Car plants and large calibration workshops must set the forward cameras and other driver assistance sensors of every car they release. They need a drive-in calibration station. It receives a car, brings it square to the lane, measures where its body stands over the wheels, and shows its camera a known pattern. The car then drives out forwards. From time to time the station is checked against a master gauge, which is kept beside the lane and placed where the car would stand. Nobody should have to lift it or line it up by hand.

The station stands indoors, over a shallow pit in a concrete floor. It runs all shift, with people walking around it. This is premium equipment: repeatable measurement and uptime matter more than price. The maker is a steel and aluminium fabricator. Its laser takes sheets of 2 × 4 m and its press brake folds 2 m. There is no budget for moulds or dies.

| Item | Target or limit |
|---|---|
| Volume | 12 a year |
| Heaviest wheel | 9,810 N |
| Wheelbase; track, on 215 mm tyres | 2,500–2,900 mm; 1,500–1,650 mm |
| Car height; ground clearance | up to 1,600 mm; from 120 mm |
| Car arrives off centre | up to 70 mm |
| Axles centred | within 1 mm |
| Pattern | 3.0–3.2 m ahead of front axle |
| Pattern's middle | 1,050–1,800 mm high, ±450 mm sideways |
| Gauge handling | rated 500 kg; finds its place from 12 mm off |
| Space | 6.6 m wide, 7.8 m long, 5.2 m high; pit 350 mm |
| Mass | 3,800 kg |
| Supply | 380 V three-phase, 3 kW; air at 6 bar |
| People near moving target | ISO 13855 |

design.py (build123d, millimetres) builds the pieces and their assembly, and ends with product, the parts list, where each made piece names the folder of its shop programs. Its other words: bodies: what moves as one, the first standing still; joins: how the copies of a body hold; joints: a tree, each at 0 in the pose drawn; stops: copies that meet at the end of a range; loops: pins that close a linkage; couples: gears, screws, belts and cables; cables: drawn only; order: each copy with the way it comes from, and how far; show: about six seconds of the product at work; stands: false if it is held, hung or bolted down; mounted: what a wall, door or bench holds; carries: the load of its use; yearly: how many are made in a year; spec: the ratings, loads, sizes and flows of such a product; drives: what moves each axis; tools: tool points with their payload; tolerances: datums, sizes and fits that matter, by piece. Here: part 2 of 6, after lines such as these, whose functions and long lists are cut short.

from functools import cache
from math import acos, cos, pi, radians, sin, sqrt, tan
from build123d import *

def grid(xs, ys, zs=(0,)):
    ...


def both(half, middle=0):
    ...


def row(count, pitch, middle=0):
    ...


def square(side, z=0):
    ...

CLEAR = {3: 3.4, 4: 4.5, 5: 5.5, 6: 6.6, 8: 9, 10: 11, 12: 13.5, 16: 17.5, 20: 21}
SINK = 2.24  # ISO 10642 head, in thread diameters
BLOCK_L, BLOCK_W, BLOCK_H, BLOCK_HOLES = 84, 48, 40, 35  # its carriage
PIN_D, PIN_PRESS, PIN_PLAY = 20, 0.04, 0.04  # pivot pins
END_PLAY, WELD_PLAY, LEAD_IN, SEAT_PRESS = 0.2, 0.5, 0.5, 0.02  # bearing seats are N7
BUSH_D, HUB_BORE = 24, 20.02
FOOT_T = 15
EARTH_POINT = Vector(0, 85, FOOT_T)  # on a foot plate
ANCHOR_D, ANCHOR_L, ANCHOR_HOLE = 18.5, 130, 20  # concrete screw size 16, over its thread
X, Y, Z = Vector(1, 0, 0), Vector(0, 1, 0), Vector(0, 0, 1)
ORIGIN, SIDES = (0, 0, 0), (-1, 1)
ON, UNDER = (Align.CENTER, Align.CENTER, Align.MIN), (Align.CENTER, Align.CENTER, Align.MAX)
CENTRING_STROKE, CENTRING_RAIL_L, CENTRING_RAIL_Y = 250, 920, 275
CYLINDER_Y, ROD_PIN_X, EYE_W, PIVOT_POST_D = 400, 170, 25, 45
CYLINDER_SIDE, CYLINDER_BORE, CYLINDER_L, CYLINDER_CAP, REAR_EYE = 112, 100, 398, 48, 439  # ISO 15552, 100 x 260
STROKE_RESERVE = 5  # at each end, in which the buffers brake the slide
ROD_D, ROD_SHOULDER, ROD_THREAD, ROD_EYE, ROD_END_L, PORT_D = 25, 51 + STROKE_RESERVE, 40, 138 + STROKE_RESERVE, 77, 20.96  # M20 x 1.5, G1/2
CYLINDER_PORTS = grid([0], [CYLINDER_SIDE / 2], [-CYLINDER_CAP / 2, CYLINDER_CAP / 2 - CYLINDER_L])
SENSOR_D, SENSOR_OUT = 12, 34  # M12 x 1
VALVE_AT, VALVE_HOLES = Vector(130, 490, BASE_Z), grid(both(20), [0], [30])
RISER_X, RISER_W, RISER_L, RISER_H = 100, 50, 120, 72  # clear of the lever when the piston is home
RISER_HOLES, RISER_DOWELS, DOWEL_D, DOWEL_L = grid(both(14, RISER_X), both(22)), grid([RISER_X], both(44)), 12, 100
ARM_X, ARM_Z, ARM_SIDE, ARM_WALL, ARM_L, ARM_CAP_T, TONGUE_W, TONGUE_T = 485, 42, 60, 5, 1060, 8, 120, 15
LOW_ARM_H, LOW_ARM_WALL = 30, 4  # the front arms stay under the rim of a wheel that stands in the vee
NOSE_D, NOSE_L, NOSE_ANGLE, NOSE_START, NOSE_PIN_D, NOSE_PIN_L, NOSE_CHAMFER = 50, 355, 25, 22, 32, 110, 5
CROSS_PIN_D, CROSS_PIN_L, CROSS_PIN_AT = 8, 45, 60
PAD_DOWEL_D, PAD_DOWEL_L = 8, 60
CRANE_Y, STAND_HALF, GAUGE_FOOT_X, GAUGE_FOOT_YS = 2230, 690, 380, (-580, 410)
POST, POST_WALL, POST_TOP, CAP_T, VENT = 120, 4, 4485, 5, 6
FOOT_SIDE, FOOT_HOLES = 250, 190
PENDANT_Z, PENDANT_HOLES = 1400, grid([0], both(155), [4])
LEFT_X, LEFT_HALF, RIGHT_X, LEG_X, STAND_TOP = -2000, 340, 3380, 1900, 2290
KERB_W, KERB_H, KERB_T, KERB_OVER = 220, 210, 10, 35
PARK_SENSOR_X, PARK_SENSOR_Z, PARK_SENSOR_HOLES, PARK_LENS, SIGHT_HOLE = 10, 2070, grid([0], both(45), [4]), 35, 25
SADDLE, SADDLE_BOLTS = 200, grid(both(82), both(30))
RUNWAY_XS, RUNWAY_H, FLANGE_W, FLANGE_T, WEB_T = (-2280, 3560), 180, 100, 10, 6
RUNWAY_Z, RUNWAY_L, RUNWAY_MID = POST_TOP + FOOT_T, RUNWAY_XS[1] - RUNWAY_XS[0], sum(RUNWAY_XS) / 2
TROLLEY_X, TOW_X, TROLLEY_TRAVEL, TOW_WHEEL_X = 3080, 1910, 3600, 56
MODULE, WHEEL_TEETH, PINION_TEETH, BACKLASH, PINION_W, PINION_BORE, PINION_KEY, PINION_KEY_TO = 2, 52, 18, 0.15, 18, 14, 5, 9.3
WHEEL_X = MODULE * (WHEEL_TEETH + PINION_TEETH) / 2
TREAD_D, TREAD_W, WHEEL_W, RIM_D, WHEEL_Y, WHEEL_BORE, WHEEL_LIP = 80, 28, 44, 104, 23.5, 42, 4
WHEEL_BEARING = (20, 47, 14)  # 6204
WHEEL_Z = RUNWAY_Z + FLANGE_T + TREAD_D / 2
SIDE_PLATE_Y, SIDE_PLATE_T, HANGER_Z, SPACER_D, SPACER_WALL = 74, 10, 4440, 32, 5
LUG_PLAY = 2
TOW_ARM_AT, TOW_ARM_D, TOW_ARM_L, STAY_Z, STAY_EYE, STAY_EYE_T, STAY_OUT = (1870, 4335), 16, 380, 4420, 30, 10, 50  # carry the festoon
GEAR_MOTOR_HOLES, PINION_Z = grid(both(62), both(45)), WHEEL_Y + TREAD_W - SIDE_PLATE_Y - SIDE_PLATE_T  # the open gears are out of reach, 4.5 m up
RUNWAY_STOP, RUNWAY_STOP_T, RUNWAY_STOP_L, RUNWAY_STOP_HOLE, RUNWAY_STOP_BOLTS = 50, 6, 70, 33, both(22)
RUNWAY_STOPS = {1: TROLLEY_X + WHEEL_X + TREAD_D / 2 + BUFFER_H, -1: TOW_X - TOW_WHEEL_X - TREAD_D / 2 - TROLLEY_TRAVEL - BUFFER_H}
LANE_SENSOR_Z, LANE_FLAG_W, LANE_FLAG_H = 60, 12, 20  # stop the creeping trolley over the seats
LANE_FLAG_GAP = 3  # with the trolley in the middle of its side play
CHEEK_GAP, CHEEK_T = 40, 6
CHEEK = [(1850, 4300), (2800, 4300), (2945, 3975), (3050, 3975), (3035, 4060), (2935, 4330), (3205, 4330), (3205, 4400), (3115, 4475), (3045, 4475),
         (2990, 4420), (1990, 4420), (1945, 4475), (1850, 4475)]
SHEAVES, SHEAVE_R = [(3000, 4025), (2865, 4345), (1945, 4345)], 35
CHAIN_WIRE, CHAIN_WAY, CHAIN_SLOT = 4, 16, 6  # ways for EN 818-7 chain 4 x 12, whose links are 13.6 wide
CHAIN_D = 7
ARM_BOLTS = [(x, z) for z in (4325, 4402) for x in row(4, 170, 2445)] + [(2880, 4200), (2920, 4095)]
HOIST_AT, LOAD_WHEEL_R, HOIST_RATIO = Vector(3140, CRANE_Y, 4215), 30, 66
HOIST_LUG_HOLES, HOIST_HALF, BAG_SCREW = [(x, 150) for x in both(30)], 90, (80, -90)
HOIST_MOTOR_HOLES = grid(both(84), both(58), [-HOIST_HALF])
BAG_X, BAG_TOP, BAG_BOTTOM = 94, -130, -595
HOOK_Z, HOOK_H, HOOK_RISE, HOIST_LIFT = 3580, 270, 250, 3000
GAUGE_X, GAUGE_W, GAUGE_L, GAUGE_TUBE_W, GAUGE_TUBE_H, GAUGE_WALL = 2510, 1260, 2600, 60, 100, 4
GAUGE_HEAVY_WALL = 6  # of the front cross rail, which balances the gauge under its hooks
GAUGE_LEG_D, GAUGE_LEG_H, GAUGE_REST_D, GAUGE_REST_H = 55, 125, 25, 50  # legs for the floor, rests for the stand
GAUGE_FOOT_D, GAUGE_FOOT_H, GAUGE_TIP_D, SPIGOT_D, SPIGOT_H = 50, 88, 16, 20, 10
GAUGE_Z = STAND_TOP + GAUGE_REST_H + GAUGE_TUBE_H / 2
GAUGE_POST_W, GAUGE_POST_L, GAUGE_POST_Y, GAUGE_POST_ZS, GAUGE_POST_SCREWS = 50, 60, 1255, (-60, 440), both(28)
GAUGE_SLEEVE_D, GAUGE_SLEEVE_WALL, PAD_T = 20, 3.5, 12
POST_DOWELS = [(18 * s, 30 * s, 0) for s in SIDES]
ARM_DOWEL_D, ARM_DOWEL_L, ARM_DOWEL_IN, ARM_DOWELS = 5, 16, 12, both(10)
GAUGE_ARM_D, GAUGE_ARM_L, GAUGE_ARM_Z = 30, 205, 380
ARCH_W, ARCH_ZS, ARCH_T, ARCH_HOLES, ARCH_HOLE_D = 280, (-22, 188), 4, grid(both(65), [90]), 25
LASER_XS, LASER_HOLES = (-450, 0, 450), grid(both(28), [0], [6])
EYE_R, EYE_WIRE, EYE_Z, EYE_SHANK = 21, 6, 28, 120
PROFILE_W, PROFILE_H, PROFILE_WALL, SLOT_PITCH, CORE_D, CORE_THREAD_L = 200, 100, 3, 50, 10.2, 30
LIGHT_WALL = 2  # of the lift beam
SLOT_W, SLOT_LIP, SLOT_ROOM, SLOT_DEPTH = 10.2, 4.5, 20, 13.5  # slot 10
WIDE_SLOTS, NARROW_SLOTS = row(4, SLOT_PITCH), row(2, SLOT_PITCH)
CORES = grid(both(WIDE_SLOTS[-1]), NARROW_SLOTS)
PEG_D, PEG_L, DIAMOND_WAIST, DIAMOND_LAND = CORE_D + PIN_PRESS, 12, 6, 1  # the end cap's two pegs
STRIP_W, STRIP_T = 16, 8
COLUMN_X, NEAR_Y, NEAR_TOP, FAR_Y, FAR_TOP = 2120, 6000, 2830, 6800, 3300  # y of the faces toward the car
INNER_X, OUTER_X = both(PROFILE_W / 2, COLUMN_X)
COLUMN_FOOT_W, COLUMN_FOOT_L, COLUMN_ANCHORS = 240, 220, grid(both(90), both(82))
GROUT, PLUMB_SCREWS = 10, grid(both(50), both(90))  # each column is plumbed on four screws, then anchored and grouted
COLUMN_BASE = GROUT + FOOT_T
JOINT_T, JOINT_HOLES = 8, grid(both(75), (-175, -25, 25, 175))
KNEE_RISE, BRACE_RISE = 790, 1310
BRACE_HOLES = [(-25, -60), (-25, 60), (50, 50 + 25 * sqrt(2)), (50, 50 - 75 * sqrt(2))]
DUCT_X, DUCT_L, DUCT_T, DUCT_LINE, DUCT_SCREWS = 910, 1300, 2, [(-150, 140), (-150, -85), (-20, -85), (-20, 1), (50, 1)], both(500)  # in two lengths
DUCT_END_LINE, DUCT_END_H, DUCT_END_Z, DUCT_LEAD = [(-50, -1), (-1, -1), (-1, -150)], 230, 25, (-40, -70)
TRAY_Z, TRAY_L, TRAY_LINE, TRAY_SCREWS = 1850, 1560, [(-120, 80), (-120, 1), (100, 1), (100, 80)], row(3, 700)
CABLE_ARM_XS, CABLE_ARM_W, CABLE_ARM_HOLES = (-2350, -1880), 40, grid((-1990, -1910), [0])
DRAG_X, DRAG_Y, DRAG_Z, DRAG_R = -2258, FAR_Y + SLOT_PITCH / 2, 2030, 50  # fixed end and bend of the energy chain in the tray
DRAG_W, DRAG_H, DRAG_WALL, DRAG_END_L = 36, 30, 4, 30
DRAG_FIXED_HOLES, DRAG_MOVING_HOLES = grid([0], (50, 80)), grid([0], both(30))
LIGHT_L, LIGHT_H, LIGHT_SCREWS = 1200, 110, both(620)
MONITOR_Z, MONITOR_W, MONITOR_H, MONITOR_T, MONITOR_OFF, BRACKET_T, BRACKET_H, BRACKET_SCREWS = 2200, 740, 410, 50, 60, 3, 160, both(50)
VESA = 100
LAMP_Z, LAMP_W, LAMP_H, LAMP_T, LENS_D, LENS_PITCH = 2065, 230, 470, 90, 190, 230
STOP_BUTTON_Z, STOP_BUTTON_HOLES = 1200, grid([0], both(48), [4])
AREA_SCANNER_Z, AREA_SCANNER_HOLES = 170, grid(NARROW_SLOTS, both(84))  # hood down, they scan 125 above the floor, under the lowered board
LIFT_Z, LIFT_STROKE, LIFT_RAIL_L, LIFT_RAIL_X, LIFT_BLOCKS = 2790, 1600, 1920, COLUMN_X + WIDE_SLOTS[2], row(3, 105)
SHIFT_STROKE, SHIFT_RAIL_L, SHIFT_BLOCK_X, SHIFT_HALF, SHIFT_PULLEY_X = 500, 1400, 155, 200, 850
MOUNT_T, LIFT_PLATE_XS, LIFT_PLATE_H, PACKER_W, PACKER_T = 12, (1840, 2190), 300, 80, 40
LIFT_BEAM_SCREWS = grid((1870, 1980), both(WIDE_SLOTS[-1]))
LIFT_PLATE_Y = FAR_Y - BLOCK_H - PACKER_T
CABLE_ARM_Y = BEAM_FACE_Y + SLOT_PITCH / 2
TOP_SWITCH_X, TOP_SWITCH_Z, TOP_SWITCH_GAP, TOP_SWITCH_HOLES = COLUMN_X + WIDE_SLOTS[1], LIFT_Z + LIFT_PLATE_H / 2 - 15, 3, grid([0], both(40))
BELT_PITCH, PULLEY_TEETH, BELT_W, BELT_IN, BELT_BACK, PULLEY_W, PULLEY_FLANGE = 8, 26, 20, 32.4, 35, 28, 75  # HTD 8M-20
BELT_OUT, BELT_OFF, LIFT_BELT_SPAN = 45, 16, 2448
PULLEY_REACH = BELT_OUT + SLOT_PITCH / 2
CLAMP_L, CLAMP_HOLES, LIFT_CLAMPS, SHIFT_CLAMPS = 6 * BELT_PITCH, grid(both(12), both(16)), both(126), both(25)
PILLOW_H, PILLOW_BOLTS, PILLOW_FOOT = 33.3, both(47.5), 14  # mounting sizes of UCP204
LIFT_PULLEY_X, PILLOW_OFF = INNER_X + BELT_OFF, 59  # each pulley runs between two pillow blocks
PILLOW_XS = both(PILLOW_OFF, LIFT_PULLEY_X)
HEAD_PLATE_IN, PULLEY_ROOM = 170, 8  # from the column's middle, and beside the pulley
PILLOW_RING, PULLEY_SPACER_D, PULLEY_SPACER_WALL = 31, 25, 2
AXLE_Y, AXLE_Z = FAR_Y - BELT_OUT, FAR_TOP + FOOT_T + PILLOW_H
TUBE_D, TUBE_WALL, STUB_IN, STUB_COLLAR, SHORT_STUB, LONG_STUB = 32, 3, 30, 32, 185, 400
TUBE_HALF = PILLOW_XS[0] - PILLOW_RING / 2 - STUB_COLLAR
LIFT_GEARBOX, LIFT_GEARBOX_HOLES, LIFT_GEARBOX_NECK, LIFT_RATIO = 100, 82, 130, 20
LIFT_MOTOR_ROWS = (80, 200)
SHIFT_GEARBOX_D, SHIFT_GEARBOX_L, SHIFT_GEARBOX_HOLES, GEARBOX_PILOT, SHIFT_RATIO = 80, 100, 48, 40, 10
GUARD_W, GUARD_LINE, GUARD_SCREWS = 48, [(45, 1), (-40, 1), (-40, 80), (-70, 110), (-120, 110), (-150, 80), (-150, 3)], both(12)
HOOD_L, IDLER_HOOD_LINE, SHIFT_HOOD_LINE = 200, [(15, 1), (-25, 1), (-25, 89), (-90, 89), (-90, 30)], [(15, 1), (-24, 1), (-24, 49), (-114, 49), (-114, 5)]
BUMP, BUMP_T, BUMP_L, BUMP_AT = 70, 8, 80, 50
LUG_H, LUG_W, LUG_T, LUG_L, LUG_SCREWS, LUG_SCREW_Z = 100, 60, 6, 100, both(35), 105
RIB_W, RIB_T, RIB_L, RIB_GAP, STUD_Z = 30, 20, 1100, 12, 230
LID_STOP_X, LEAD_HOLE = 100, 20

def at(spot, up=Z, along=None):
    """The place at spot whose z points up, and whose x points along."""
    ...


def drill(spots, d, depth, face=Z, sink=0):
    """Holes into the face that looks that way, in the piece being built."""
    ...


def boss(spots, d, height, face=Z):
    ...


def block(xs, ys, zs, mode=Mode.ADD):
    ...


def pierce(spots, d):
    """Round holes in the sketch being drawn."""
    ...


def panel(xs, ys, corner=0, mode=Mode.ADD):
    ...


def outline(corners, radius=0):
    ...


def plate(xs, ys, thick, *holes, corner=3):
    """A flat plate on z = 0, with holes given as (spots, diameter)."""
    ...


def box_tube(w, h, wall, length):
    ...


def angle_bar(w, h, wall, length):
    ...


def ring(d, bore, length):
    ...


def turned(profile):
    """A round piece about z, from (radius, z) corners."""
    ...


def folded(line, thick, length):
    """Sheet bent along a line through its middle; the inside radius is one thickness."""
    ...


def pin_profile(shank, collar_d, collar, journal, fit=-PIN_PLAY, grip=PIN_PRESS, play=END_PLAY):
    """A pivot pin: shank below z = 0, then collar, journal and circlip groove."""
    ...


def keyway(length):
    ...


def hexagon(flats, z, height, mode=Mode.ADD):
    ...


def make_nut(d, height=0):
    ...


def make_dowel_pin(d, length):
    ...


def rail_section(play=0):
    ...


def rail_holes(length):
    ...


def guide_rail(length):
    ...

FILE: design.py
def make_cylinder_body():
    with BuildPart() as body:
        for z in (0, CYLINDER_CAP - CYLINDER_L):
            with BuildSketch(Plane.XY.offset(z)):
                RectangleRounded(CYLINDER_SIDE, CYLINDER_SIDE, 11)
            extrude(amount=-CYLINDER_CAP)
        with BuildSketch(Plane.XY.offset(-CYLINDER_CAP)):
            RectangleRounded(CYLINDER_SIDE - 3, CYLINDER_SIDE - 3, 14)
            pierce([ORIGIN], CYLINDER_BORE)
        extrude(amount=2 * CYLINDER_CAP - CYLINDER_L)
        boss([ORIGIN], 55, 38)
        drill([(0, 0, 38)], ROD_D + 0.2, 38 + CYLINDER_CAP)
        block(both(EYE_W / 2), both(20), (-CYLINDER_L, -REAR_EYE))  # swivel eye
        boss([(-EYE_W / 2, 0, -REAR_EYE)], 40, EYE_W, X)
        drill([(EYE_W / 2, 0, -REAR_EYE)], PIN_D, EYE_W, X)
        drill(CYLINDER_PORTS, PORT_D, 14, Y)
        for (_, y, z), inward in zip(CYLINDER_PORTS, (Z, -Z)):
            drill([(0, y, z)], 10, 30, Y)
            drill([(0, y - 24, z)], 8, CYLINDER_CAP / 2, inward)
    return body.part


def make_cylinder_rod():
    back = CYLINDER_CAP - CYLINDER_L + STROKE_RESERVE
    with BuildPart() as rod:
        boss([(0, 0, back)], CYLINDER_BORE - 0.2, CYLINDER_L - 2 * CYLINDER_CAP - CENTRING_STROKE - 2 * STROKE_RESERVE)
        boss([(0, 0, back)], ROD_D, ROD_SHOULDER - back)
        boss([(0, 0, ROD_SHOULDER)], 20, ROD_THREAD)
    return rod.part


def make_rod_nut():
    return make_nut(20, 10)


def make_rod_end():
    with BuildPart() as eye:
        boss([(-9, 0, 0)], 46, 18, X)
        boss([(-EYE_W / 2, 0, 0)], 27, EYE_W, X)
        boss([(0, 0, -ROD_END_L)], 27.5, ROD_END_L - 20)
        hexagon(30, -ROD_END_L, 10)
        drill([(EYE_W / 2, 0, 0)], PIN_D, EYE_W, X)
        drill([(0, 0, -ROD_END_L)], 20, 33, -Z)
    return eye.part


def make_throttle_elbow():
    with BuildPart() as elbow:
        Cylinder(PORT_D / 2, 10, align=UNDER)
        hexagon(24, 0, 6)
        boss([ORIGIN], 20, 32)
        boss([(0, 0, 20)], 16, 26, X)
        drill([(0, 0, -10)], 8, 34, -Z)
        drill([(26, 0, 20)], 7, 26, X)
    return elbow.part


def make_valve():
    with BuildPart() as valve:
        block(both(35), both(18), (0, 30))
        block(both(75), both(14), (2, 28))  # a coil and plug at each end
        drill(VALVE_HOLES, CLEAR[4], 30)
    return valve.part


def make_riser():
    with BuildPart() as riser:
        Box(RISER_W, RISER_L, RISER_H, align=ON)
        drill([(x - RISER_X, y, RISER_H) for x, y, _ in RISER_HOLES], CLEAR[10], RISER_H)
        drill([(x - RISER_X, y, RISER_H) for x, y, _ in RISER_DOWELS], DOWEL_D, RISER_H)
    return riser.part


def make_dowel():
    return make_dowel_pin(DOWEL_D, DOWEL_L)


# ---- Push arms
def make_tongue():
    with BuildPart() as tongue:
        add(plate((RISER_X - RISER_W / 2 - 5, ARM_X - ARM_SIDE / 2), both(TONGUE_W / 2), TONGUE_T))
        drill([(x, y, TONGUE_T) for x, y, _ in RISER_HOLES], CLEAR[10], TONGUE_T, sink=10 * SINK)
        drill(RISER_DOWELS, DOWEL_D, TONGUE_T, -Z)
    return tongue.part


def arm_tube(height, wall):
    with BuildPart() as arm:
        add(box_tube(height, ARM_SIDE, wall, ARM_L))
        drill([(-height / 2, 0, ARM_L / 4)], 5, wall, -X)  # vent
    return arm.part


def make_push_arm():
    return arm_tube(ARM_SIDE, ARM_WALL)


def make_low_arm():
    return arm_tube(LOW_ARM_H, LOW_ARM_WALL)


def make_arm_cap():
    return plate(both(ARM_SIDE / 2), both(ARM_SIDE / 2), ARM_CAP_T, corner=2 * ARM_WALL)


def make_low_arm_cap():
    return plate(both(ARM_SIDE / 2), both(LOW_ARM_H / 2), ARM_CAP_T, corner=2 * LOW_ARM_WALL)


def make_nose_pin():
    with BuildPart() as pin:
        Cylinder(NOSE_PIN_D / 2, 2 * NOSE_PIN_L)
        split(bisect_by=Plane(ORIGIN, X, Z.rotate(Axis.X, NOSE_ANGLE)))
        drill([(NOSE_PIN_D / 2, 0, NOSE_START + CROSS_PIN_AT)], CROSS_PIN_D, NOSE_PIN_D, X)
    return pin.part


def make_nose_sleeve():
    r = NOSE_D / 2
    with BuildPart() as sleeve:
        add(turned([(0, 0), (r - 1, 0), (r, 1), (r, NOSE_L - NOSE_CHAMFER), (r - NOSE_CHAMFER, NOSE_L), (0, NOSE_L)]))
        drill([ORIGIN], NOSE_PIN_D, NOSE_PIN_L - NOSE_START, -Z)
        drill([(r, 0, CROSS_PIN_AT)], CROSS_PIN_D, NOSE_D, X)
    return sleeve.part


def make_cross_pin():
    with BuildPart() as pin:
        add(ring(CROSS_PIN_D + PIN_PRESS, CROSS_PIN_D - 3, CROSS_PIN_L))
        block((0, CROSS_PIN_D), both(0.5), (0, CROSS_PIN_L), Mode.SUBTRACT)
    return pin.part


# ---- Crane and gauge stand
def post_tube(length):
    with BuildPart() as tube:
        add(box_tube(POST, POST, POST_WALL, length))
        drill([(POST / 2, 0, 100 - length / 2)], VENT, POST_WALL, X)
    return tube.part


def make_crane_post():
    return post_tube(POST_TOP - FOOT_T - CAP_T)


def make_pendant_post():
    with BuildPart() as post:
        add(make_crane_post())
        drill([(0, POST / 2, PENDANT_Z + z - (POST_TOP - CAP_T + FOOT_T) / 2) for _, z, _ in PENDANT_HOLES], 4, POST_WALL, Y)
    return post.part


def make_middle_post():
    return post_tube(POST_TOP - POST - STAND_TOP)


def make_stand_leg():
    length = STAND_TOP - FOOT_T - CAP_T
    with BuildPart() as leg:
        add(post_tube(length))
        drill([(PARK_SENSOR_X, -POST / 2, PARK_SENSOR_Z + y - FOOT_T - length / 2) for _, y, _ in PARK_SENSOR_HOLES], 4, POST_WALL, -Y)
    return leg.part


def make_short_tie():
    return post_tube(2 * LEFT_HALF - POST)


def make_long_tie():
    return post_tube(2 * STAND_HALF - POST)


def make_sight_tie():  # the far park sensor looks up through it
    with BuildPart() as tie:
        add(make_long_tie())
        drill([(POST / 2, -PARK_SENSOR_X, STAND_HALF - POST / 2 - PARK_LENS)], SIGHT_HOLE, POST, X)
    return tie.part


def make_stand_rail():
    return post_tube(RIGHT_X - LEG_X - POST)


def make_post_foot():
    return plate(both(FOOT_SIDE / 2), both(FOOT_SIDE / 2), FOOT_T, (square(FOOT_HOLES), ANCHOR_HOLE), ([EARTH_POINT], 4))


def make_post_cap():
    return plate(both(POST / 2), both(POST / 2), CAP_T, corner=2 * POST_WALL)


def make_saddle():
    return plate(both(SADDLE / 2), both(SADDLE / 2), FOOT_T, (SADDLE_BOLTS, CLEAR[12]))


def make_kerb_plate():
    return plate(both(KERB_W / 2), (KERB_OVER - KERB_H, KERB_OVER), KERB_T, corner=10)


def make_stay_eye():
    return plate((0, STAY_EYE + 20), (-40, STAY_OUT + 20), STAY_EYE_T, ([(STAY_EYE, STAY_OUT)], 12), corner=0)


def make_top_flange():
    with BuildPart() as flange:
        Box(FLANGE_W, FLANGE_T, RUNWAY_L)
    return flange.part


def make_bottom_flange():
    with BuildPart() as flange:
        add(make_top_flange())
        drill([(y, FLANGE_T / 2, post + x - RUNWAY_MID) for post in (LEFT_X, RIGHT_X) for x, y, _ in SADDLE_BOLTS], CLEAR[12], FLANGE_T, Y)
    return flange.part


def make_runway_web():
    with BuildPart() as web:
        Box(WEB_T, RUNWAY_H - 2 * FLANGE_T, RUNWAY_L)
        drill(grid([WEB_T / 2], [WHEEL_Z + z - RUNWAY_Z - RUNWAY_H / 2 for z in RUNWAY_STOP_BOLTS],
                   [x + s * RUNWAY_STOP_HOLE - RUNWAY_MID for s, x in RUNWAY_STOPS.items()]), CLEAR[10], WEB_T, X)
    return web.part


def make_runway_stop():
    with BuildPart() as stop:
        add(angle_bar(RUNWAY_STOP, RUNWAY_STOP, RUNWAY_STOP_T, RUNWAY_STOP_L))
        drill(grid([RUNWAY_STOP_HOLE], [RUNWAY_STOP_T], RUNWAY_STOP_BOLTS), CLEAR[10], RUNWAY_STOP_T, Y)
        drill([(RUNWAY_STOP_T, RUNWAY_STOP_HOLE, 0)], 8, RUNWAY_STOP_T, X)
    return stop.part


def make_lane_flag():
    with BuildPart() as flag:
        Box(LANE_FLAG_W, LANE_FLAG_H, SIDE_PLATE_Y - SENSOR_OUT - LANE_FLAG_GAP - WEB_T / 2, align=ON)
    return flag.part


def make_park_sensor():
    with BuildPart() as sensor:
        add(plate(both(25), both(55), 4, (PARK_SENSOR_HOLES, CLEAR[4])))
        block(both(25), both(36), (4, 60))
        boss([(0, 36, PARK_LENS)], 24, 6, Y)
    return sensor.part


def make_pendant():
    with BuildPart() as pendant:
        add(plate(both(35), both(140), 55, corner=15))
        add(plate(both(12), both(165), 4, (PENDANT_HOLES, CLEAR[4])))
        boss(grid([0], row(4, 45, -30), [55]), 24, 6)
        boss([(0, 100, 55)], 40, 22)
    return pendant.part


# ---- Trolley and hoist
def gear_outline(teeth):
    pitch_r = MODULE * teeth / 2
    base_r, root_r, tip_r = pitch_r * cos(radians(20)), pitch_r - 1.25 * MODULE, pitch_r + MODULE

    def point(r, tooth, side):
        roll = acos(min(base_r / r, 1))
        half = (pi * MODULE / 2 - BACKLASH) / (2 * pitch_r) + tan(radians(20)) - radians(20) - tan(roll) + roll
        turn = 2 * pi * tooth / teeth + side * half
        return r * cos(turn), r * sin(turn)

    start = max(base_r, root_r)
    flank = [start + (tip_r - start) * k / 3 for k in range(4)]
    with BuildSketch() as gear:
        with BuildLine():
            for n in range(teeth):
                for s in SIDES:
                    Spline(*[point(r, n, s) for r in flank])
                    if start > root_r:
                        Line(point(root_r, n, s), point(start, n, s))
                Line(point(tip_r, n, -1), point(tip_r, n, 1))
                Line(point(root_r, n, 1), point(root_r, n + 1, -1))
        make_face()
    return gear.sketch


def wheel_blank(rim_d):
    """The flange's thrust goes through the lip into the bearing."""
    seat, r, top = (WHEEL_BEARING[1] - SEAT_PRESS) / 2, TREAD_D / 2, WHEEL_LIP + WHEEL_BEARING[2]
    return turned([(WHEEL_BORE / 2, 0), (r - 1, 0), (r, 1), (r, TREAD_W), (rim_d / 2, TREAD_W), (rim_d / 2, WHEEL_W), (seat + LEAD_IN, WHEEL_W),
                   (seat + LEAD_IN, top + 2), (seat, top), (seat, WHEEL_LIP), (WHEEL_BORE / 2, WHEEL_LIP)])


def make_plain_wheel():
    return wheel_blank(RIM_D)


def make_geared_wheel():
    with BuildPart() as wheel:
        extrude(Plane.XY.offset(TREAD_W) * gear_outline(WHEEL_TEETH), WHEEL_W - TREAD_W, dir=Z)
        drill([(0, 0, WHEEL_W)], TREAD_D, WHEEL_W)
        add(wheel_blank(TREAD_D + 10))
    return wheel.part


def make_pinion():
    with BuildPart() as pinion:
        extrude(gear_outline(PINION_TEETH), PINION_W, dir=Z)
        Hole(PINION_BORE / 2)
        block((0, PINION_KEY_TO), both(PINION_KEY / 2), (0, PINION_W), Mode.SUBTRACT)
    return pinion.part


def side_plate(corners, radius, wheel_x):
    with BuildPart() as side:
        with BuildSketch():
            add(outline(corners + [(-x, z) for x, z in corners[::-1]], radius))
            pierce(grid(both(wheel_x), [0]), PIN_D)
            pierce([(0, HANGER_Z - WHEEL_Z)], CLEAR[20])
        extrude(amount=SIDE_PLATE_T)
    return side.part


def make_tow_plate():
    return side_plate([(75, -145), (110, -30), (110, 30)], 20, TOW_WHEEL_X)


def trolley_side():
    return side_plate([(60, -155), (150, -50), (150, 75)], 50, WHEEL_X)


def make_trolley_plate():
    with BuildPart() as side:
        add(trolley_side())
        drill([(0, LANE_SENSOR_Z, 0)], SENSOR_D, SIDE_PLATE_T, -Z)
    return side.part


def make_trolley_drive_plate():
    with BuildPart() as side:
        add(trolley_side())
        drill([ORIGIN], 44, SIDE_PLATE_T, -Z)
        drill(GEAR_MOTOR_HOLES, 8, SIDE_PLATE_T, -Z)
    return side.part


def make_drop_lug():  # round the flange's edge, against tilting and falling
    with BuildPart() as lug:
        with BuildSketch():
            panel((28, SIDE_PLATE_Y), (-18, FLANGE_T + 16))
            panel((0, FLANGE_W / 2 + LUG_PLAY), (-LUG_PLAY, FLANGE_T + LUG_PLAY), mode=Mode.SUBTRACT)
        extrude(amount=SIDE_PLATE_T)
    return lug.part


def make_wheel_axle():
    return turned(pin_profile(SIDE_PLATE_T - 1, 27, SIDE_PLATE_Y - WHEEL_Y - WHEEL_LIP - WHEEL_BEARING[2], WHEEL_BEARING[2], 0.01, -PIN_PLAY))


def make_wheel_inner_ring():
    return ring(28.6, WHEEL_BEARING[0], WHEEL_BEARING[2])


def make_wheel_outer_ring():
    return ring(WHEEL_BEARING[1], 28.8, WHEEL_BEARING[2])


def finned(d, z, length):
    """A ribbed motor frame, in the piece being built."""
    with BuildSketch(Plane.XY.offset(z), mode=Mode.PRIVATE) as frame:
        Circle(d / 2 - 9)
        with PolarLocations(d / 2 - 6, 18):
            Rectangle(12, 4)
    extrude(frame.sketch, length)


def make_travel_motor():
    with BuildPart() as motor:
        add(plate(both(75), both(60), 8, (GEAR_MOTOR_HOLES, CLEAR[8]), corner=12))
        boss([(0, 0, -4)], 43.8, 4)
        boss([ORIGIN], 112, 60)  # gear case
        finned(130, 60, 85)
        add(turned([(0, 145), (66, 145), (66, 190), (54, 205), (0, 205)]))  # brake cover
        block(both(35), (-50, -92), (70, 135))  # terminal box
        drill([(0, 0, -4)], PINION_BORE + 0.1, 185, -Z)
        drill([(0, 0, 135)], 61, 65)
    return motor.part


def make_travel_motor_shaft():
    with BuildPart() as shaft:
        boss([(0, 0, PINION_Z)], PINION_BORE, 180 - PINION_Z)
        boss([(0, 0, PINION_Z + PINION_W)], PINION_BORE + 4, 9)
        boss([(0, 0, 70.2)], 60, 64.6)
        block((0, PINION_KEY_TO - 0.3), both(PINION_KEY / 2 - 0.02), (PINION_Z + 1, PINION_Z + PINION_W))
        drill([(0, 0, PINION_Z)], 5, 12.5, -Z)
    return shaft.part


def make_arm_cheek():
    with BuildPart() as cheek:
        with BuildSketch():
            add(outline([(x - TROLLEY_X, z - HANGER_Z) for x, z in CHEEK], 15))
            pierce([ORIGIN, (TOW_X - TROLLEY_X, 0)], CLEAR[20])
            lug = [(HOIST_AT.X + x, HOIST_AT.Z + z) for x, z in HOIST_LUG_HOLES]
            pierce([(x - TROLLEY_X, z - HANGER_Z) for x, z in SHEAVES + ARM_BOLTS + lug], CLEAR[12])
            pierce([Vector(TOW_ARM_AT) - (TROLLEY_X, HANGER_Z)], CLEAR[8])
        extrude(amount=CHEEK_T)
    return cheek.part


def chain_cross():
    """The opening for the lying and the standing links."""
    with BuildSketch() as cross:
        Rectangle(CHAIN_WAY, CHAIN_SLOT)
        Rectangle(CHAIN_SLOT, CHAIN_WAY)
        fillet(cross.vertices(), 1)
    return cross.sketch


def make_chain_guide():
    with BuildPart() as guide:
        add(plate(both(CHEEK_GAP / 2), both(CHEEK_GAP / 2 + CHEEK_T), CHEEK_T))
        extrude(chain_cross(), CHEEK_T, mode=Mode.SUBTRACT)
    return guide.part


def make_tow_arm():
    with BuildPart() as arm:
        Cylinder(TOW_ARM_D / 2, TOW_ARM_L, align=ON)
        drill([ORIGIN], 8, 16, -Z)
    return arm.part


def make_outer_spacer():
    return ring(SPACER_D, SPACER_D - 2 * SPACER_WALL, SIDE_PLATE_Y - CHEEK_GAP / 2 - CHEEK_T)


def make_inner_spacer():
    return ring(SPACER_D, SPACER_D - 2 * SPACER_WALL, CHEEK_GAP)


def make_arm_sleeve():
    r, c = (PIN_D - PIN_PLAY) / 2, LEAD_IN
    return turned([(6.25, 0), (r - c, 0), (r, c), (r, CHEEK_GAP - c), (r - c, CHEEK_GAP), (6.25, CHEEK_GAP)])


def make_sheave():  # the lying links bear on the groove's floor, and the standing ones run in its slot
    half, floor, root, rim = CHEEK_GAP / 2 - 0.4, SHEAVE_R - CHAIN_WIRE / 2, SHEAVE_R - CHAIN_WAY / 2, SHEAVE_R + 6
    side = [(BUSH_D / 2, half), (rim, half), (rim, CHAIN_WAY / 2), (floor, CHAIN_WAY / 2), (floor, CHAIN_SLOT / 2), (root, CHAIN_SLOT / 2)]
    return turned(side + [(r, -z) for r, z in side[::-1]])


def make_sheave_bush():
    return ring(BUSH_D + PIN_PRESS, PIN_D, 30)


def make_hoist_body():
    with BuildPart() as hoist:
        with BuildSketch():
            RectangleRounded(200, 220, 25)
        extrude(amount=HOIST_HALF, both=True)
        add(turned([(0, HOIST_HALF), (98, HOIST_HALF), (98, 160), (88, 175), (82, 175), (80, 265), (66, 285), (0, 285)]))  # gear case and brake cover
        drill([(45 * cos(k * pi / 2), 45 * sin(k * pi / 2), 285) for k in range(4)], 18, 12)
        block(both(50), (100, 175), both(CHEEK_GAP / 2))
        drill([(x, y, CHEEK_GAP / 2) for x, y in HOIST_LUG_HOLES], CLEAR[12], CHEEK_GAP)
        block((-100, 85), (-110, 45), both(18.2), Mode.SUBTRACT)  # chain way
        block(both(16, -LOAD_WHEEL_R), (-110, -95), both(20))
        extrude(at((-LOAD_WHEEL_R, -110, 0), Y) * chain_cross(), 15, mode=Mode.SUBTRACT)
        drill([(0, 0, 150)], 25.1, 450)
        drill(HOIST_MOTOR_HOLES, 8, 18, -Z)
        for s in SIDES:
            drill([(*BAG_SCREW, s * HOIST_HALF)], 8, 18, Z * s)
    return hoist.part


def make_load_wheel():
    with BuildPart() as wheel:
        boss([(0, 0, -60)], 25, 209)
        Cylinder(LOAD_WHEEL_R - CHAIN_D / 2, 36)
        boss([(0, 0, -18), (0, 0, 14)], 2 * LOAD_WHEEL_R + CHAIN_D, 4)
    return wheel.part


def make_hoist_input():
    return turned([(7, -HOIST_HALF), (12.5, -HOIST_HALF), (12.5, -60.1), (0, -60.1), (0, -65), (7, -65)])


def make_hoist_motor():
    with BuildPart() as motor:
        block(both(96), both(72), (-HOIST_HALF, -HOIST_HALF - 8))
        finned(170, -270, 270 - HOIST_HALF)
        add(turned([(0, -270), (86, -270), (86, -320), (70, -340), (0, -340)]))  # brake and fan cover
        block(both(50), (60, 130), (-240, -120))  # contactor box
        drill([(0, 0, -HOIST_HALF)], 25.1, 210)
        drill([(0, 0, -110)], 81, 140)
        drill(HOIST_MOTOR_HOLES, CLEAR[8], 8)
    return motor.part


def make_hoist_rotor():
    with BuildPart() as rotor:
        boss([(0, 0, -299)], 25, 299 - HOIST_HALF)
        boss([(0, 0, -HOIST_HALF)], 14, 24)
        boss([(0, 0, -249.8)], 80, 139.6)
    return rotor.part

def make_chain_bag():
    with BuildPart() as bag:
        for wall, mode in ((0, Mode.ADD), (3, Mode.SUBTRACT)):
            rims = [Plane((BAG_X, y, 0), X, Y) * outline([(w, l), (-w, l), (-w, -l), (w, -l)], 30 - wall)
                    for y, w, l in ((BAG_TOP, 62 - wall, HOIST_HALF + 3 - wall), (BAG_BOTTOM + 40, 80 - wall, HOIST_HALF + 3 - wall), (BAG_BOTTOM + wall, 68 - wall, 80 - wall))]
            loft(rims, ruled=True, mode=mode)
        for s in SIDES:
            block(both(15, BAG_SCREW[0]), (BAG_TOP, BAG_SCREW[1] + 12), (s * HOIST_HALF, s * (HOIST_HALF + 3)))
            drill([(*BAG_SCREW, s * (HOIST_HALF + 3))], CLEAR[8], 3, Z * s)
    return bag.part


def make_hook():
    with BuildPart() as hook:
        with Locations(at((0, 0, 28), Y)):
            Torus(28, 10)  # closed by its latch
        add(turned([(0, 50), (14, 50), (14, 75), (30, 85), (34, 130), (22, 175), (17, 175), (17, HOOK_H - 8), (24, HOOK_H - 8), (24, HOOK_H), (0, HOOK_H)]))
    return hook.part


def make_sling():
    link = Vector(0, 0, 16.1 - 34)
    with BuildPart() as sling:
        with Locations(at(link, X)):
            Torus(34, 6)
        for s in SIDES:
            eye = Vector(0, s * STAND_HALF, GAUGE_Z + GAUGE_TUBE_H / 2 + EYE_Z - HOOK_Z)
            way = (link - eye).normalized()
            thimble = eye + way * (EYE_R + 22 - 5.1 - EYE_WIRE)
            with Locations(at(thimble, way.cross(X))):
                Torus(22, 5)
            boss([thimble + way * 22], 8, (link - thimble).length - 56, way)
    return sling.part


def make_eye_bolt():
    with BuildPart() as bolt:
        Cylinder(6, EYE_SHANK, align=UNDER)
        Cylinder(15, 10, align=ON)
        with Locations(at((0, 0, EYE_Z), X)):  # in the sling's plane
            Torus(EYE_R, EYE_WIRE)
    return bolt.part


# ---- Gauge
def mitred_rail(length):
    """The outside of the frame is +x."""
    with BuildPart() as rail:
        add(box_tube(GAUGE_TUBE_W, GAUGE_TUBE_H, GAUGE_WALL, length + 10))
        for s in SIDES:
            split(bisect_by=Plane((0, 0, s * (length - GAUGE_TUBE_W) / 2), Y, X - Z * s))
    return rail.part


def make_gauge_side_rail():
    with BuildPart() as rail:
        add(mitred_rail(GAUGE_L))
        drill([(GAUGE_TUBE_W / 2, z, post - y) for post in both(GAUGE_POST_Y) for y, z, _ in grid([0], GAUGE_POST_SCREWS) + POST_DOWELS], CLEAR[8], GAUGE_WALL, X)
        drill(grid([0], [GAUGE_TUBE_H / 2], both(STAND_HALF)), GAUGE_SLEEVE_D + END_PLAY, GAUGE_TUBE_H, Y)
    return rail.part


def make_nut_plate():  # a post's pad on the side rail
    return plate(both(GAUGE_POST_L / 2), both(GAUGE_TUBE_H / 2 - 2 * GAUGE_WALL), PAD_T, (grid([0], GAUGE_POST_SCREWS), 8), (POST_DOWELS, PAD_DOWEL_D - SEAT_PRESS), corner=0)


def make_foot_pad():
    return plate(both(GAUGE_FOOT_D / 2), both(GAUGE_FOOT_D / 2), PAD_T, ([ORIGIN], SPIGOT_D), corner=0)


def make_gauge_rear_rail():
    return mitred_rail(GAUGE_W)


def make_gauge_front_rail():
    with BuildPart() as rail:
        add(mitred_rail(GAUGE_W))
        drill([(0, GAUGE_TUBE_H / 2, x + hole[0]) for x in LASER_XS for hole in LASER_HOLES], 4, GAUGE_WALL, Y)
    return rail.part


def cross_rail(wall):
    with BuildPart() as rail:
        add(box_tube(GAUGE_TUBE_W, GAUGE_TUBE_H, wall, GAUGE_W - 2 * GAUGE_TUBE_W))
        drill(grid([0], [GAUGE_TUBE_H / 2], row(3, GAUGE_FOOT_X)), GAUGE_SLEEVE_D + END_PLAY, GAUGE_TUBE_H, Y)
    return rail.part


def make_gauge_cross_rail():
    return cross_rail(GAUGE_WALL)


def make_gauge_front_cross_rail():
    return cross_rail(GAUGE_HEAVY_WALL)


def make_gauge_sleeve():
    return ring(GAUGE_SLEEVE_D, GAUGE_SLEEVE_D - 2 * GAUGE_SLEEVE_WALL, GAUGE_TUBE_H)


def make_gauge_leg():
    with BuildPart() as leg:
        Cylinder(GAUGE_LEG_D / 2, GAUGE_LEG_H, align=UNDER)
    return leg.part


def make_gauge_rest():
    with BuildPart() as rest:
        Cylinder(GAUGE_REST_D / 2, GAUGE_REST_H, align=UNDER)
    return rest.part


def make_gauge_foot():
    r, tip, spigot = GAUGE_FOOT_D / 2, GAUGE_TIP_D / 2, (SPIGOT_D - PIN_PLAY) / 2
    with BuildPart() as foot:
        add(turned([(0, SPIGOT_H), (spigot - LEAD_IN, SPIGOT_H), (spigot, SPIGOT_H - LEAD_IN), (spigot, 0), (r - 1, 0), (r, -1), (r, r - tip - GAUGE_FOOT_H),
                    (tip, -GAUGE_FOOT_H), (0, -GAUGE_FOOT_H)]))
        drill([(0, 0, SPIGOT_H)], 12, 24)
    return foot.part


def make_gauge_post():
    with BuildPart() as post:
        block(both(GAUGE_POST_W / 2), both(GAUGE_POST_L / 2), GAUGE_POST_ZS)
        drill(grid([GAUGE_POST_W / 2], [0], [*GAUGE_POST_SCREWS, GAUGE_ARM_Z]), CLEAR[8], GAUGE_POST_W, X)
        drill([(GAUGE_POST_W / 2, y, z) for y, z, _ in POST_DOWELS], PAD_DOWEL_D, GAUGE_POST_W, X)
        drill(grid([GAUGE_POST_W / 2], ARM_DOWELS, [GAUGE_ARM_Z]), ARM_DOWEL_D, ARM_DOWEL_L / 2, X)
    return post.part


def make_gauge_arm():
    with BuildPart() as arm:
        Cylinder(GAUGE_ARM_D / 2, GAUGE_ARM_L, align=ON)
        for z, face in ((0, -Z), (GAUGE_ARM_L, Z)):
            drill([(0, 0, z)], 8, 22, face)
            drill(grid(ARM_DOWELS, [0], [z]), ARM_DOWEL_D - SEAT_PRESS, ARM_DOWEL_IN + 3, face)
    return arm.part


def make_arch_plate():
    return plate(both(ARCH_W / 2), ARCH_ZS, ARCH_T, ([ORIGIN], CLEAR[8]), (grid(ARM_DOWELS, [0]), ARM_DOWEL_D), (ARCH_HOLES, ARCH_HOLE_D))


def make_gauge_laser():
    with BuildPart() as laser:
        add(plate(both(35), both(20), 6, (LASER_HOLES, CLEAR[4])))
        block(both(18), both(20), (6, 40))
        boss([(0, -35, 25)], 20, 75, Y)
    return laser.part


# ---- Target portal
@cache
def portal_section(wall):
    mouths = [Location((x, s * PROFILE_H / 2), 90 * s - 90) for x in WIDE_SLOTS for s in SIDES] + [Location((s * PROFILE_W / 2, y), -90 * s) for y in NARROW_SLOTS for s in SIDES]
    inward = (Align.CENTER, Align.MAX)
    with BuildSketch() as section:
        RectangleRounded(PROFILE_W, PROFILE_H, 3)
        Rectangle(PROFILE_W - 2 * wall, PROFILE_H - 2 * wall, mode=Mode.SUBTRACT)
        Rectangle(wall, PROFILE_H)
        with Locations(*mouths):
            Rectangle(SLOT_ROOM + 2 * wall, SLOT_DEPTH + wall, align=inward)
        with Locations(*CORES):
            Rectangle(20, 20)
        with Locations(*mouths):
            Rectangle(SLOT_W, SLOT_DEPTH, align=inward, mode=Mode.SUBTRACT)
            with Locations((0, -SLOT_LIP)):
                Rectangle(SLOT_ROOM, SLOT_DEPTH - SLOT_LIP, align=inward, mode=Mode.SUBTRACT)
        pierce(CORES, CORE_D)
    return section.sketch


def portal_profile(length, *tapped_ends, wall=PROFILE_WALL):
    with BuildPart() as bar:
        extrude(portal_section(wall), length / 2, both=True)
        for s in tapped_ends:
            drill([(x, y, s * length / 2) for x, y, _ in CORES], 12, CORE_THREAD_L, Z * s)
    return bar.part


def make_near_column():
    return portal_profile(NEAR_TOP - PROFILE_W - COLUMN_BASE, -1)


def make_far_column():
    return portal_profile(FAR_TOP - COLUMN_BASE, *SIDES)


def make_near_beam():
    return portal_profile(2 * OUTER_X)


def make_cross_beam():
    return portal_profile(2 * INNER_X)


def make_lift_beam():
    return portal_profile(2 * INNER_X, wall=LIGHT_WALL)


def mitred_profile(rise):
    with BuildPart() as bar:
        add(portal_profile(rise * sqrt(2) + PROFILE_W + 10))
        for s in SIDES:
            split(bisect_by=Plane((0, 0, s * rise / sqrt(2)), Y, X - Z * s))
    return bar.part


def make_knee_brace():
    return mitred_profile(KNEE_RISE)


def make_long_brace():
    return mitred_profile(BRACE_RISE)


def make_profile_cap():
    """A round peg locates the cap. A diamond peg in the opposite core keeps it from turning, and has room along the line between the two."""
    round_at, diamond_at = Vector(CORES[0]), Vector(CORES[-1])
    flank = [(DIAMOND_LAND / 2, -PEG_D / 2), (DIAMOND_WAIST / 2, 0), (DIAMOND_LAND / 2, PEG_D / 2)]
    with BuildPart() as cap:
        add(plate(both(PROFILE_W / 2), both(PROFILE_H / 2), 4))
        boss([round_at], PEG_D, PEG_L, -Z)
        with BuildSketch(Plane(diamond_at, diamond_at - round_at, -Z)):
            Circle(PEG_D / 2)
            add(outline([(s * x, s * y) for s in SIDES for x, y in flank]), mode=Mode.INTERSECT)
        extrude(amount=PEG_L)
        chamfer(cap.edges().group_by(Axis.Z)[0], LEAD_IN)
    return cap.part


def make_slot_nut():
    with BuildPart() as nut:
        block((-8, 14), both(7.5), (-7.5, 0))
        chamfer(nut.edges().filter_by(Axis.X).group_by(Axis.Z)[0], 2.5)
        block((-8, 14), both(4.85), (0, 1.8))
        Hole(4)
    return nut.part


def slot_strip(length):
    with BuildPart() as strip:
        Box(STRIP_T, STRIP_W, length)
        drill(grid([STRIP_T / 2], [0], rail_holes(length)), 6, STRIP_T, X)
    return strip.part


def make_lift_strip():
    with BuildPart() as strip:
        add(slot_strip(LIFT_RAIL_L))
        drill([(STRIP_T / 2, 0, 0)], 6, STRIP_T, X)  # for the set screw that holds it up
    return strip.part


def make_shift_strip():
    return slot_strip(SHIFT_RAIL_L)


def make_column_foot():
    with BuildPart() as foot:
        add(plate(both(COLUMN_FOOT_W / 2), both(COLUMN_FOOT_L / 2), FOOT_T, (COLUMN_ANCHORS, ANCHOR_HOLE), (PLUMB_SCREWS, 12), ([EARTH_POINT], 4)))
        drill(CORES, CLEAR[12], FOOT_T, -Z, 12 * SINK)
    return foot.part


def make_head_plate():  # the right one; the pulley dips between two tongues, each under a pillow block
    inner, outer = both(PULLEY_W / 2 + PULLEY_ROOM, LIFT_PULLEY_X - COLUMN_X)
    axle = AXLE_Y - FAR_Y - PROFILE_H / 2
    with BuildPart() as head:
        add(plate((-HEAD_PLATE_IN, PROFILE_W / 2), both(PROFILE_H / 2), FOOT_T))
        for tongue in ((-HEAD_PLATE_IN, inner), both(-outer)):
            add(plate(tongue, (axle - 70, 0), FOOT_T))
        drill([(x, y, FOOT_T) for x, y, _ in CORES], CLEAR[12], FOOT_T, sink=12 * SINK)
        drill(grid([x - COLUMN_X for x in PILLOW_XS], [axle + y for y in PILLOW_BOLTS], [FOOT_T]), 10, FOOT_T)
        drill([(WIDE_SLOTS[0] + x, 0, FOOT_T) for x in GUARD_SCREWS], 5, FOOT_T)
    return head.part


def make_left_head_plate():
    return mirror(make_head_plate(), Plane.YZ)


def make_joint_plate():
    return plate(both(PROFILE_W / 2), both(PROFILE_W), JOINT_T, (JOINT_HOLES, CLEAR[8]))


def make_brace_plate():
    return plate((-50, 75), (-85, 110), JOINT_T, (BRACE_HOLES, CLEAR[8]))


def make_cable_duct():
    with BuildPart() as duct:
        add(folded(DUCT_LINE, DUCT_T, DUCT_L))
        drill(grid([SLOT_PITCH / 2], [DUCT_T], DUCT_SCREWS), CLEAR[8], DUCT_T, Y)
    return duct.part


def duct_end_screws():
    return grid([-SLOT_PITCH / 2], [0], [z - PROFILE_W / 2 - DUCT_END_Z for z in WIDE_SLOTS[2:]])


def make_duct_end():
    with BuildPart() as end:
        add(folded(DUCT_END_LINE, DUCT_T, DUCT_END_H))
        drill(duct_end_screws(), CLEAR[8], DUCT_T, Y)
        drill([(0, DUCT_LEAD[0], DUCT_LEAD[1] - DUCT_END_Z)], LEAD_HOLE, DUCT_T, X)
    return end.part


def make_cable_tray():
    with BuildPart() as tray:
        add(folded(TRAY_LINE, DUCT_T, TRAY_L))
        drill(grid([1.5 * SLOT_PITCH], [DUCT_T], TRAY_SCREWS), CLEAR[8], DUCT_T, Y)
        drill([(DRAG_Y - FAR_Y, DUCT_T, DRAG_Z + z - TRAY_Z) for _, z, _ in DRAG_FIXED_HOLES], CLEAR[8], DUCT_T, Y)
    return tray.part


def make_cable_arm():  # reaches round the tray's edge to the energy chain
    outer, reach = CABLE_ARM_XS[0], DRAG_Y - 2 * DRAG_R - CABLE_ARM_Y
    with BuildPart() as arm:
        with BuildSketch() as shape:
            panel(CABLE_ARM_XS, both(CABLE_ARM_W / 2))
            panel((outer, outer + CABLE_ARM_W), (0, reach))
            panel((outer, DRAG_X + DRAG_W / 2 + JOINT_T), both(38, reach))
            fillet(shape.vertices(), 3)
            panel(both(DRAG_W / 2, DRAG_X), both(DRAG_H / 2, reach), 3, Mode.SUBTRACT)
            pierce(CABLE_ARM_HOLES, CLEAR[8])
            pierce([(DRAG_X, reach + y) for _, y, _ in DRAG_MOVING_HOLES], 5)
        extrude(amount=JOINT_T)
    return arm.part


def make_fixed_chain_end():
    middle = -DRAG_X - OUTER_X - DUCT_T
    with BuildPart() as end:
        add(plate(both(DRAG_H / 2), (0, 95), DRAG_WALL, (DRAG_FIXED_HOLES, CLEAR[8])))
        block(both(DRAG_H / 2 + DRAG_WALL), (0, DRAG_END_L), (0, middle + DRAG_W / 2 + DRAG_WALL))
        block(both(DRAG_H / 2), (0, DRAG_END_L), both(DRAG_W / 2, middle), Mode.SUBTRACT)
    return end.part


def make_moving_chain_end():
    with BuildPart() as end:
        add(plate(both(DRAG_W / 2 + DRAG_WALL), both(38), DRAG_WALL, (DRAG_MOVING_HOLES, CLEAR[5])))
        block(both(DRAG_W / 2 + DRAG_WALL), both(DRAG_H / 2 + DRAG_WALL), (0, DRAG_END_L))
        block(both(DRAG_W / 2), both(DRAG_H / 2), (0, DRAG_END_L), Mode.SUBTRACT)
    return end.part


def make_pulley_guard():
    with BuildPart() as guard:
        add(folded(GUARD_LINE, DUCT_T, GUARD_W))
        drill(grid([0], [DUCT_T], GUARD_SCREWS), CLEAR[5], DUCT_T, Y)
    return guard.part


def nip_hood(line):
    with BuildPart() as hood:
        add(folded(line, DUCT_T, HOOD_L))
        drill(grid([0], [DUCT_T], NARROW_SLOTS), CLEAR[8], DUCT_T, Y)
    return hood.part


def make_idler_hood():
    return nip_hood(IDLER_HOOD_LINE)


def make_shift_hood():
    return nip_hood(SHIFT_HOOD_LINE)


def monitor_bracket_line():
    x, y = (PROFILE_W + BRACKET_T) / 2, BRACKET_T / 2 - MONITOR_OFF
    return [(-x, 45), (-x, y), (x, y), (x, 45)]


def make_monitor_bracket():
    with BuildPart() as bracket:
        add(folded(monitor_bracket_line(), BRACKET_T, BRACKET_H))
        drill(grid(both(VESA / 2), [-MONITOR_OFF], both(VESA / 2)), CLEAR[4], BRACKET_T, -Y)  # VESA 100
        drill(grid([PROFILE_W], [SLOT_PITCH / 2], BRACKET_SCREWS), CLEAR[8], 2 * PROFILE_W, X)
    return bracket.part


def display_case(w, h, thick, bezel):
    with BuildPart() as case:
        add(plate(both(w / 2), both(h / 2), thick, corner=8))
        block(both(w / 2 - bezel), both(h / 2 - bezel), (thick - 3, thick), Mode.SUBTRACT)
        drill(square(VESA), 4, 12, -Z)
    return case.part


def display_glass(w, h, thick, bezel):
    with BuildPart() as screen:
        block(both(w / 2 - bezel - 1.5), both(h / 2 - bezel - 1.5), (thick - 3, thick - 1))
    return screen.part


def make_monitor():
    return display_case(MONITOR_W, MONITOR_H, MONITOR_T, 10)


def make_monitor_screen():
    return display_glass(MONITOR_W, MONITOR_H, MONITOR_T, 10)


def make_signal_lamp():
    with BuildPart() as lamp:
        add(plate(both(LAMP_W / 2), both(LAMP_H / 2), LAMP_T, corner=60))
        add(plate(both(15), both(LAMP_H / 2 + 30), 4, (grid([0], both(LAMP_H / 2 + 15)), CLEAR[8])))
        boss(grid([0], both(LENS_PITCH / 2), [LAMP_T]), LENS_D + 8, 14)
        drill(grid([0], both(LENS_PITCH / 2), [LAMP_T + 14]), LENS_D, 14)
    return lamp.part


def lens():
    return turned([(0, 0), (LENS_D / 2, 0), (LENS_D / 2, 14), (0.4 * LENS_D, 24), (0.2 * LENS_D, 32), (0, 34)])


def make_red_lens():
    return lens()


def make_green_lens():
    return lens()


def make_light_bar():
    with BuildPart() as light:
        block(both(LIGHT_L / 2), both(40), (0, LIGHT_H))
        fillet(light.edges().filter_by(Axis.X).group_by(Axis.Z)[-1], 30)
        add(plate(both(LIGHT_L / 2 + 35), both(15), 4, (grid(LIGHT_SCREWS, [0]), CLEAR[8])))
    return light.part


def make_stop_box():
    with BuildPart() as case:
        add(plate(both(36), both(36), 55, corner=8))
        add(plate(both(12), both(60), 4, (STOP_BUTTON_HOLES, CLEAR[8])))
    return case.part


def make_stop_button():
    return turned([(0, 55), (14, 55), (14, 70), (20, 72), (20, 82), (14, 87), (0, 88)])


def make_reset_button():
    with BuildPart() as button:
        add(make_stop_box())
        boss([ORIGIN], 30, 66)
    return button.part


def make_area_scanner():
    with BuildPart() as scanner:
        add(plate(both(PROFILE_H / 2), both(96), 4, (AREA_SCANNER_HOLES, CLEAR[8])))
        add(plate(both(55), (-70, 20), 115, corner=8))
        boss([(0, 20, 65)], 95, 50, Y)  # optics hood
    return scanner.part


# ---- Target lift and shift
def make_lift_rail():
    return guide_rail(LIFT_RAIL_L)


def make_shift_rail():
    return guide_rail(SHIFT_RAIL_L)


def make_rail_clamp():
    with BuildPart() as clamp:
        block(both(28), both(37), (5.5, BLOCK_H))
        boss(grid([28], both(25), [22]), 22, 22, X)  # spring packs
        extrude(rail_section(0.1), BLOCK_L, both=True, mode=Mode.SUBTRACT)
        drill(square(BLOCK_HOLES, BLOCK_H), 6, 12)
    return clamp.part


def make_top_switch():
    with BuildPart() as switch:
        add(plate((-25, 9), both(52), 4, (TOP_SWITCH_HOLES, CLEAR[8])))
        block((-25, 5), both(15), (0, FAR_Y - LIFT_PLATE_Y - TOP_SWITCH_GAP))
    return switch.part


def make_bump_bracket():
    with BuildPart() as bracket:
        add(angle_bar(BUMP, BUMP, BUMP_T, BUMP_L))
        drill(grid([BUMP_AT], [BUMP_T], NARROW_SLOTS), CLEAR[8], BUMP_T, Y)
        drill([(BUMP_T, BUMP_AT, 0)], 8, BUMP_T, X)
    return bracket.part


def lift_block_holes():
    return [(x, z + dz) for z in LIFT_BLOCKS for x, dz, _ in square(BLOCK_HOLES)]


def lift_clamp_holes():
    return [(LIFT_PULLEY_X + x, z + dz) for z in LIFT_CLAMPS for dz, x, _ in CLAMP_HOLES]


def make_packer():
    with BuildPart() as packer:
        Box(PACKER_W, PACKER_T, LIFT_PLATE_H)
        drill([(x, PACKER_T / 2, z) for x, z in lift_block_holes()], CLEAR[6], PACKER_T, Y)
    return packer.part


def make_lift_plate():
    return plate(LIFT_PLATE_XS, both(LIFT_PLATE_H / 2), MOUNT_T, ([(LIFT_RAIL_X + x, z) for x, z in lift_block_holes()], CLEAR[6]), (LIFT_BEAM_SCREWS, CLEAR[8]),
                 (lift_clamp_holes(), CLEAR[5]), ([(LIFT_PLATE_XS[0] + 90, 0)], 110))


def make_shift_plate():
    top, notch = STUD_Z + 25, SHIFT_BLOCK_X - 45
    with BuildPart() as slide:
        with BuildSketch():
            half = [(notch, -120), (notch, -top), (SHIFT_HALF, -top), (SHIFT_HALF, top), (notch, top), (notch, 120)]
            add(outline(half + [(-x, z) for x, z in half[::-1]], 10))
            pierce([Vector(spot) + hole for spot in grid(both(SHIFT_BLOCK_X), both(WIDE_SLOTS[-1])) for hole in square(BLOCK_HOLES)], CLEAR[6])
            pierce(grid(both(SHIFT_BLOCK_X), both(STUD_Z)), CLEAR[10])
            pierce(grid(LUG_SCREWS, [LUG_SCREW_Z]), 6)
            panel(both(notch - 10), both(70), 20, Mode.SUBTRACT)
        extrude(amount=MOUNT_T)
    return slide.part


def make_belt_lug():
    top = PROFILE_W / 2 + BELT_OUT + BELT_BACK + LUG_T
    with BuildPart() as lug:
        add(angle_bar(LUG_W, LUG_H, LUG_T, LUG_L))
        drill(grid([LUG_T], [top - LUG_SCREW_Z], LUG_SCREWS), CLEAR[6], LUG_T, X)
        drill([(LUG_T + BLOCK_H - BELT_OFF + y, LUG_T, x + dx) for x in SHIFT_CLAMPS for dx, y, _ in CLAMP_HOLES], CLEAR[5], LUG_T, Y)
    return lug.part


def make_belt_clamp():
    with BuildPart() as clamp:
        block(both(CLAMP_L / 2), both(22), (0, 12))
        block(both(CLAMP_L / 2), both(BELT_W / 2 + 0.3), (0, BELT_BACK - BELT_IN), Mode.SUBTRACT)
        drill(CLAMP_HOLES, 5, 12, -Z)
    return clamp.part


def belt(span):
    with BuildPart() as loop:
        with BuildSketch():
            SlotCenterToCenter(span, 2 * BELT_BACK)
            SlotCenterToCenter(span, 2 * BELT_IN, mode=Mode.SUBTRACT)
        extrude(amount=BELT_W / 2, both=True)
    return loop.part


def make_lift_belt():
    return belt(LIFT_BELT_SPAN)


def make_shift_belt():
    return belt(2 * SHIFT_PULLEY_X)


@cache
def pulley_rim():
    with BuildPart() as rim:
        with BuildSketch():
            Circle(BELT_IN)
            with PolarLocations(BELT_IN - 0.9, PULLEY_TEETH):
                Circle(2.6, mode=Mode.SUBTRACT)
        extrude(amount=PULLEY_W)
        boss([ORIGIN, (0, 0, PULLEY_W - 3)], PULLEY_FLANGE, 3)
    return rim.part


def make_drive_pulley():
    with BuildPart() as pulley:
        add(pulley_rim())
        keyway(PULLEY_W)
    return pulley.part


def make_idler_pulley():
    with BuildPart() as pulley:
        add(pulley_rim())
        Hole(12.05)
        drill([(0, 0, PULLEY_W - 3.9)], 36.1, PULLEY_W - 7.8)
    return pulley.part


def make_idler_hub():
    with BuildPart() as hub:
        boss([(0, 0, PULLEY_W / 2 - BELT_OFF)], 24, 2 * BELT_OFF)
        boss([(0, 0, 4)], 36, PULLEY_W - 8)
        Hole(6.1)
    return hub.part


def axis_plate(half, rows, *holes):
    """A plate that holds a pulley's axis beside the edge of a profile."""
    screws = grid(rows, [-PULLEY_REACH, -PULLEY_REACH - SLOT_PITCH])
    return plate((min(rows[0] - 15, -half), max(rows[1] + 15, half)), (-PULLEY_REACH - SLOT_PITCH - 20, half), MOUNT_T, (screws, CLEAR[8]), *holes, corner=8)


def make_idler_plate():
    return axis_plate(25, NARROW_SLOTS, ([ORIGIN], 12))


def make_lift_motor_plate():
    return axis_plate(LIFT_GEARBOX / 2 + 5, LIFT_MOTOR_ROWS, ([ORIGIN], GEARBOX_PILOT + 0.4), (square(LIFT_GEARBOX_HOLES), 6))


def make_shift_motor_plate():
    with BuildPart() as mount:
        add(axis_plate(SHIFT_GEARBOX_D / 2 + 5, NARROW_SLOTS, ([ORIGIN], GEARBOX_PILOT + 0.4)))
        drill(square(SHIFT_GEARBOX_HOLES, MOUNT_T), CLEAR[6], MOUNT_T, sink=6 * SINK)
    return mount.part


def make_torque_tube():
    with BuildPart() as tube:
        Cylinder(TUBE_D / 2, 2 * TUBE_HALF)
        Hole(TUBE_D / 2 - TUBE_WALL)
        drill([(TUBE_D / 2, 0, 0)], 3, TUBE_D / 2, X)
    return tube.part


def make_tube_plug():
    spigot, r = TUBE_D / 2 - TUBE_WALL - 0.1, PIN_D / 2
    return turned([(r, -STUB_IN), (spigot - 1, -STUB_IN), (spigot, 1 - STUB_IN), (spigot, 0), (TUBE_D / 2, 0), (TUBE_D / 2, STUB_COLLAR), (r, STUB_COLLAR)])


def make_pulley_spacer():
    return ring(PULLEY_SPACER_D, PULLEY_SPACER_D - 2 * PULLEY_SPACER_WALL, PILLOW_OFF - (PILLOW_RING + PULLEY_W) / 2)
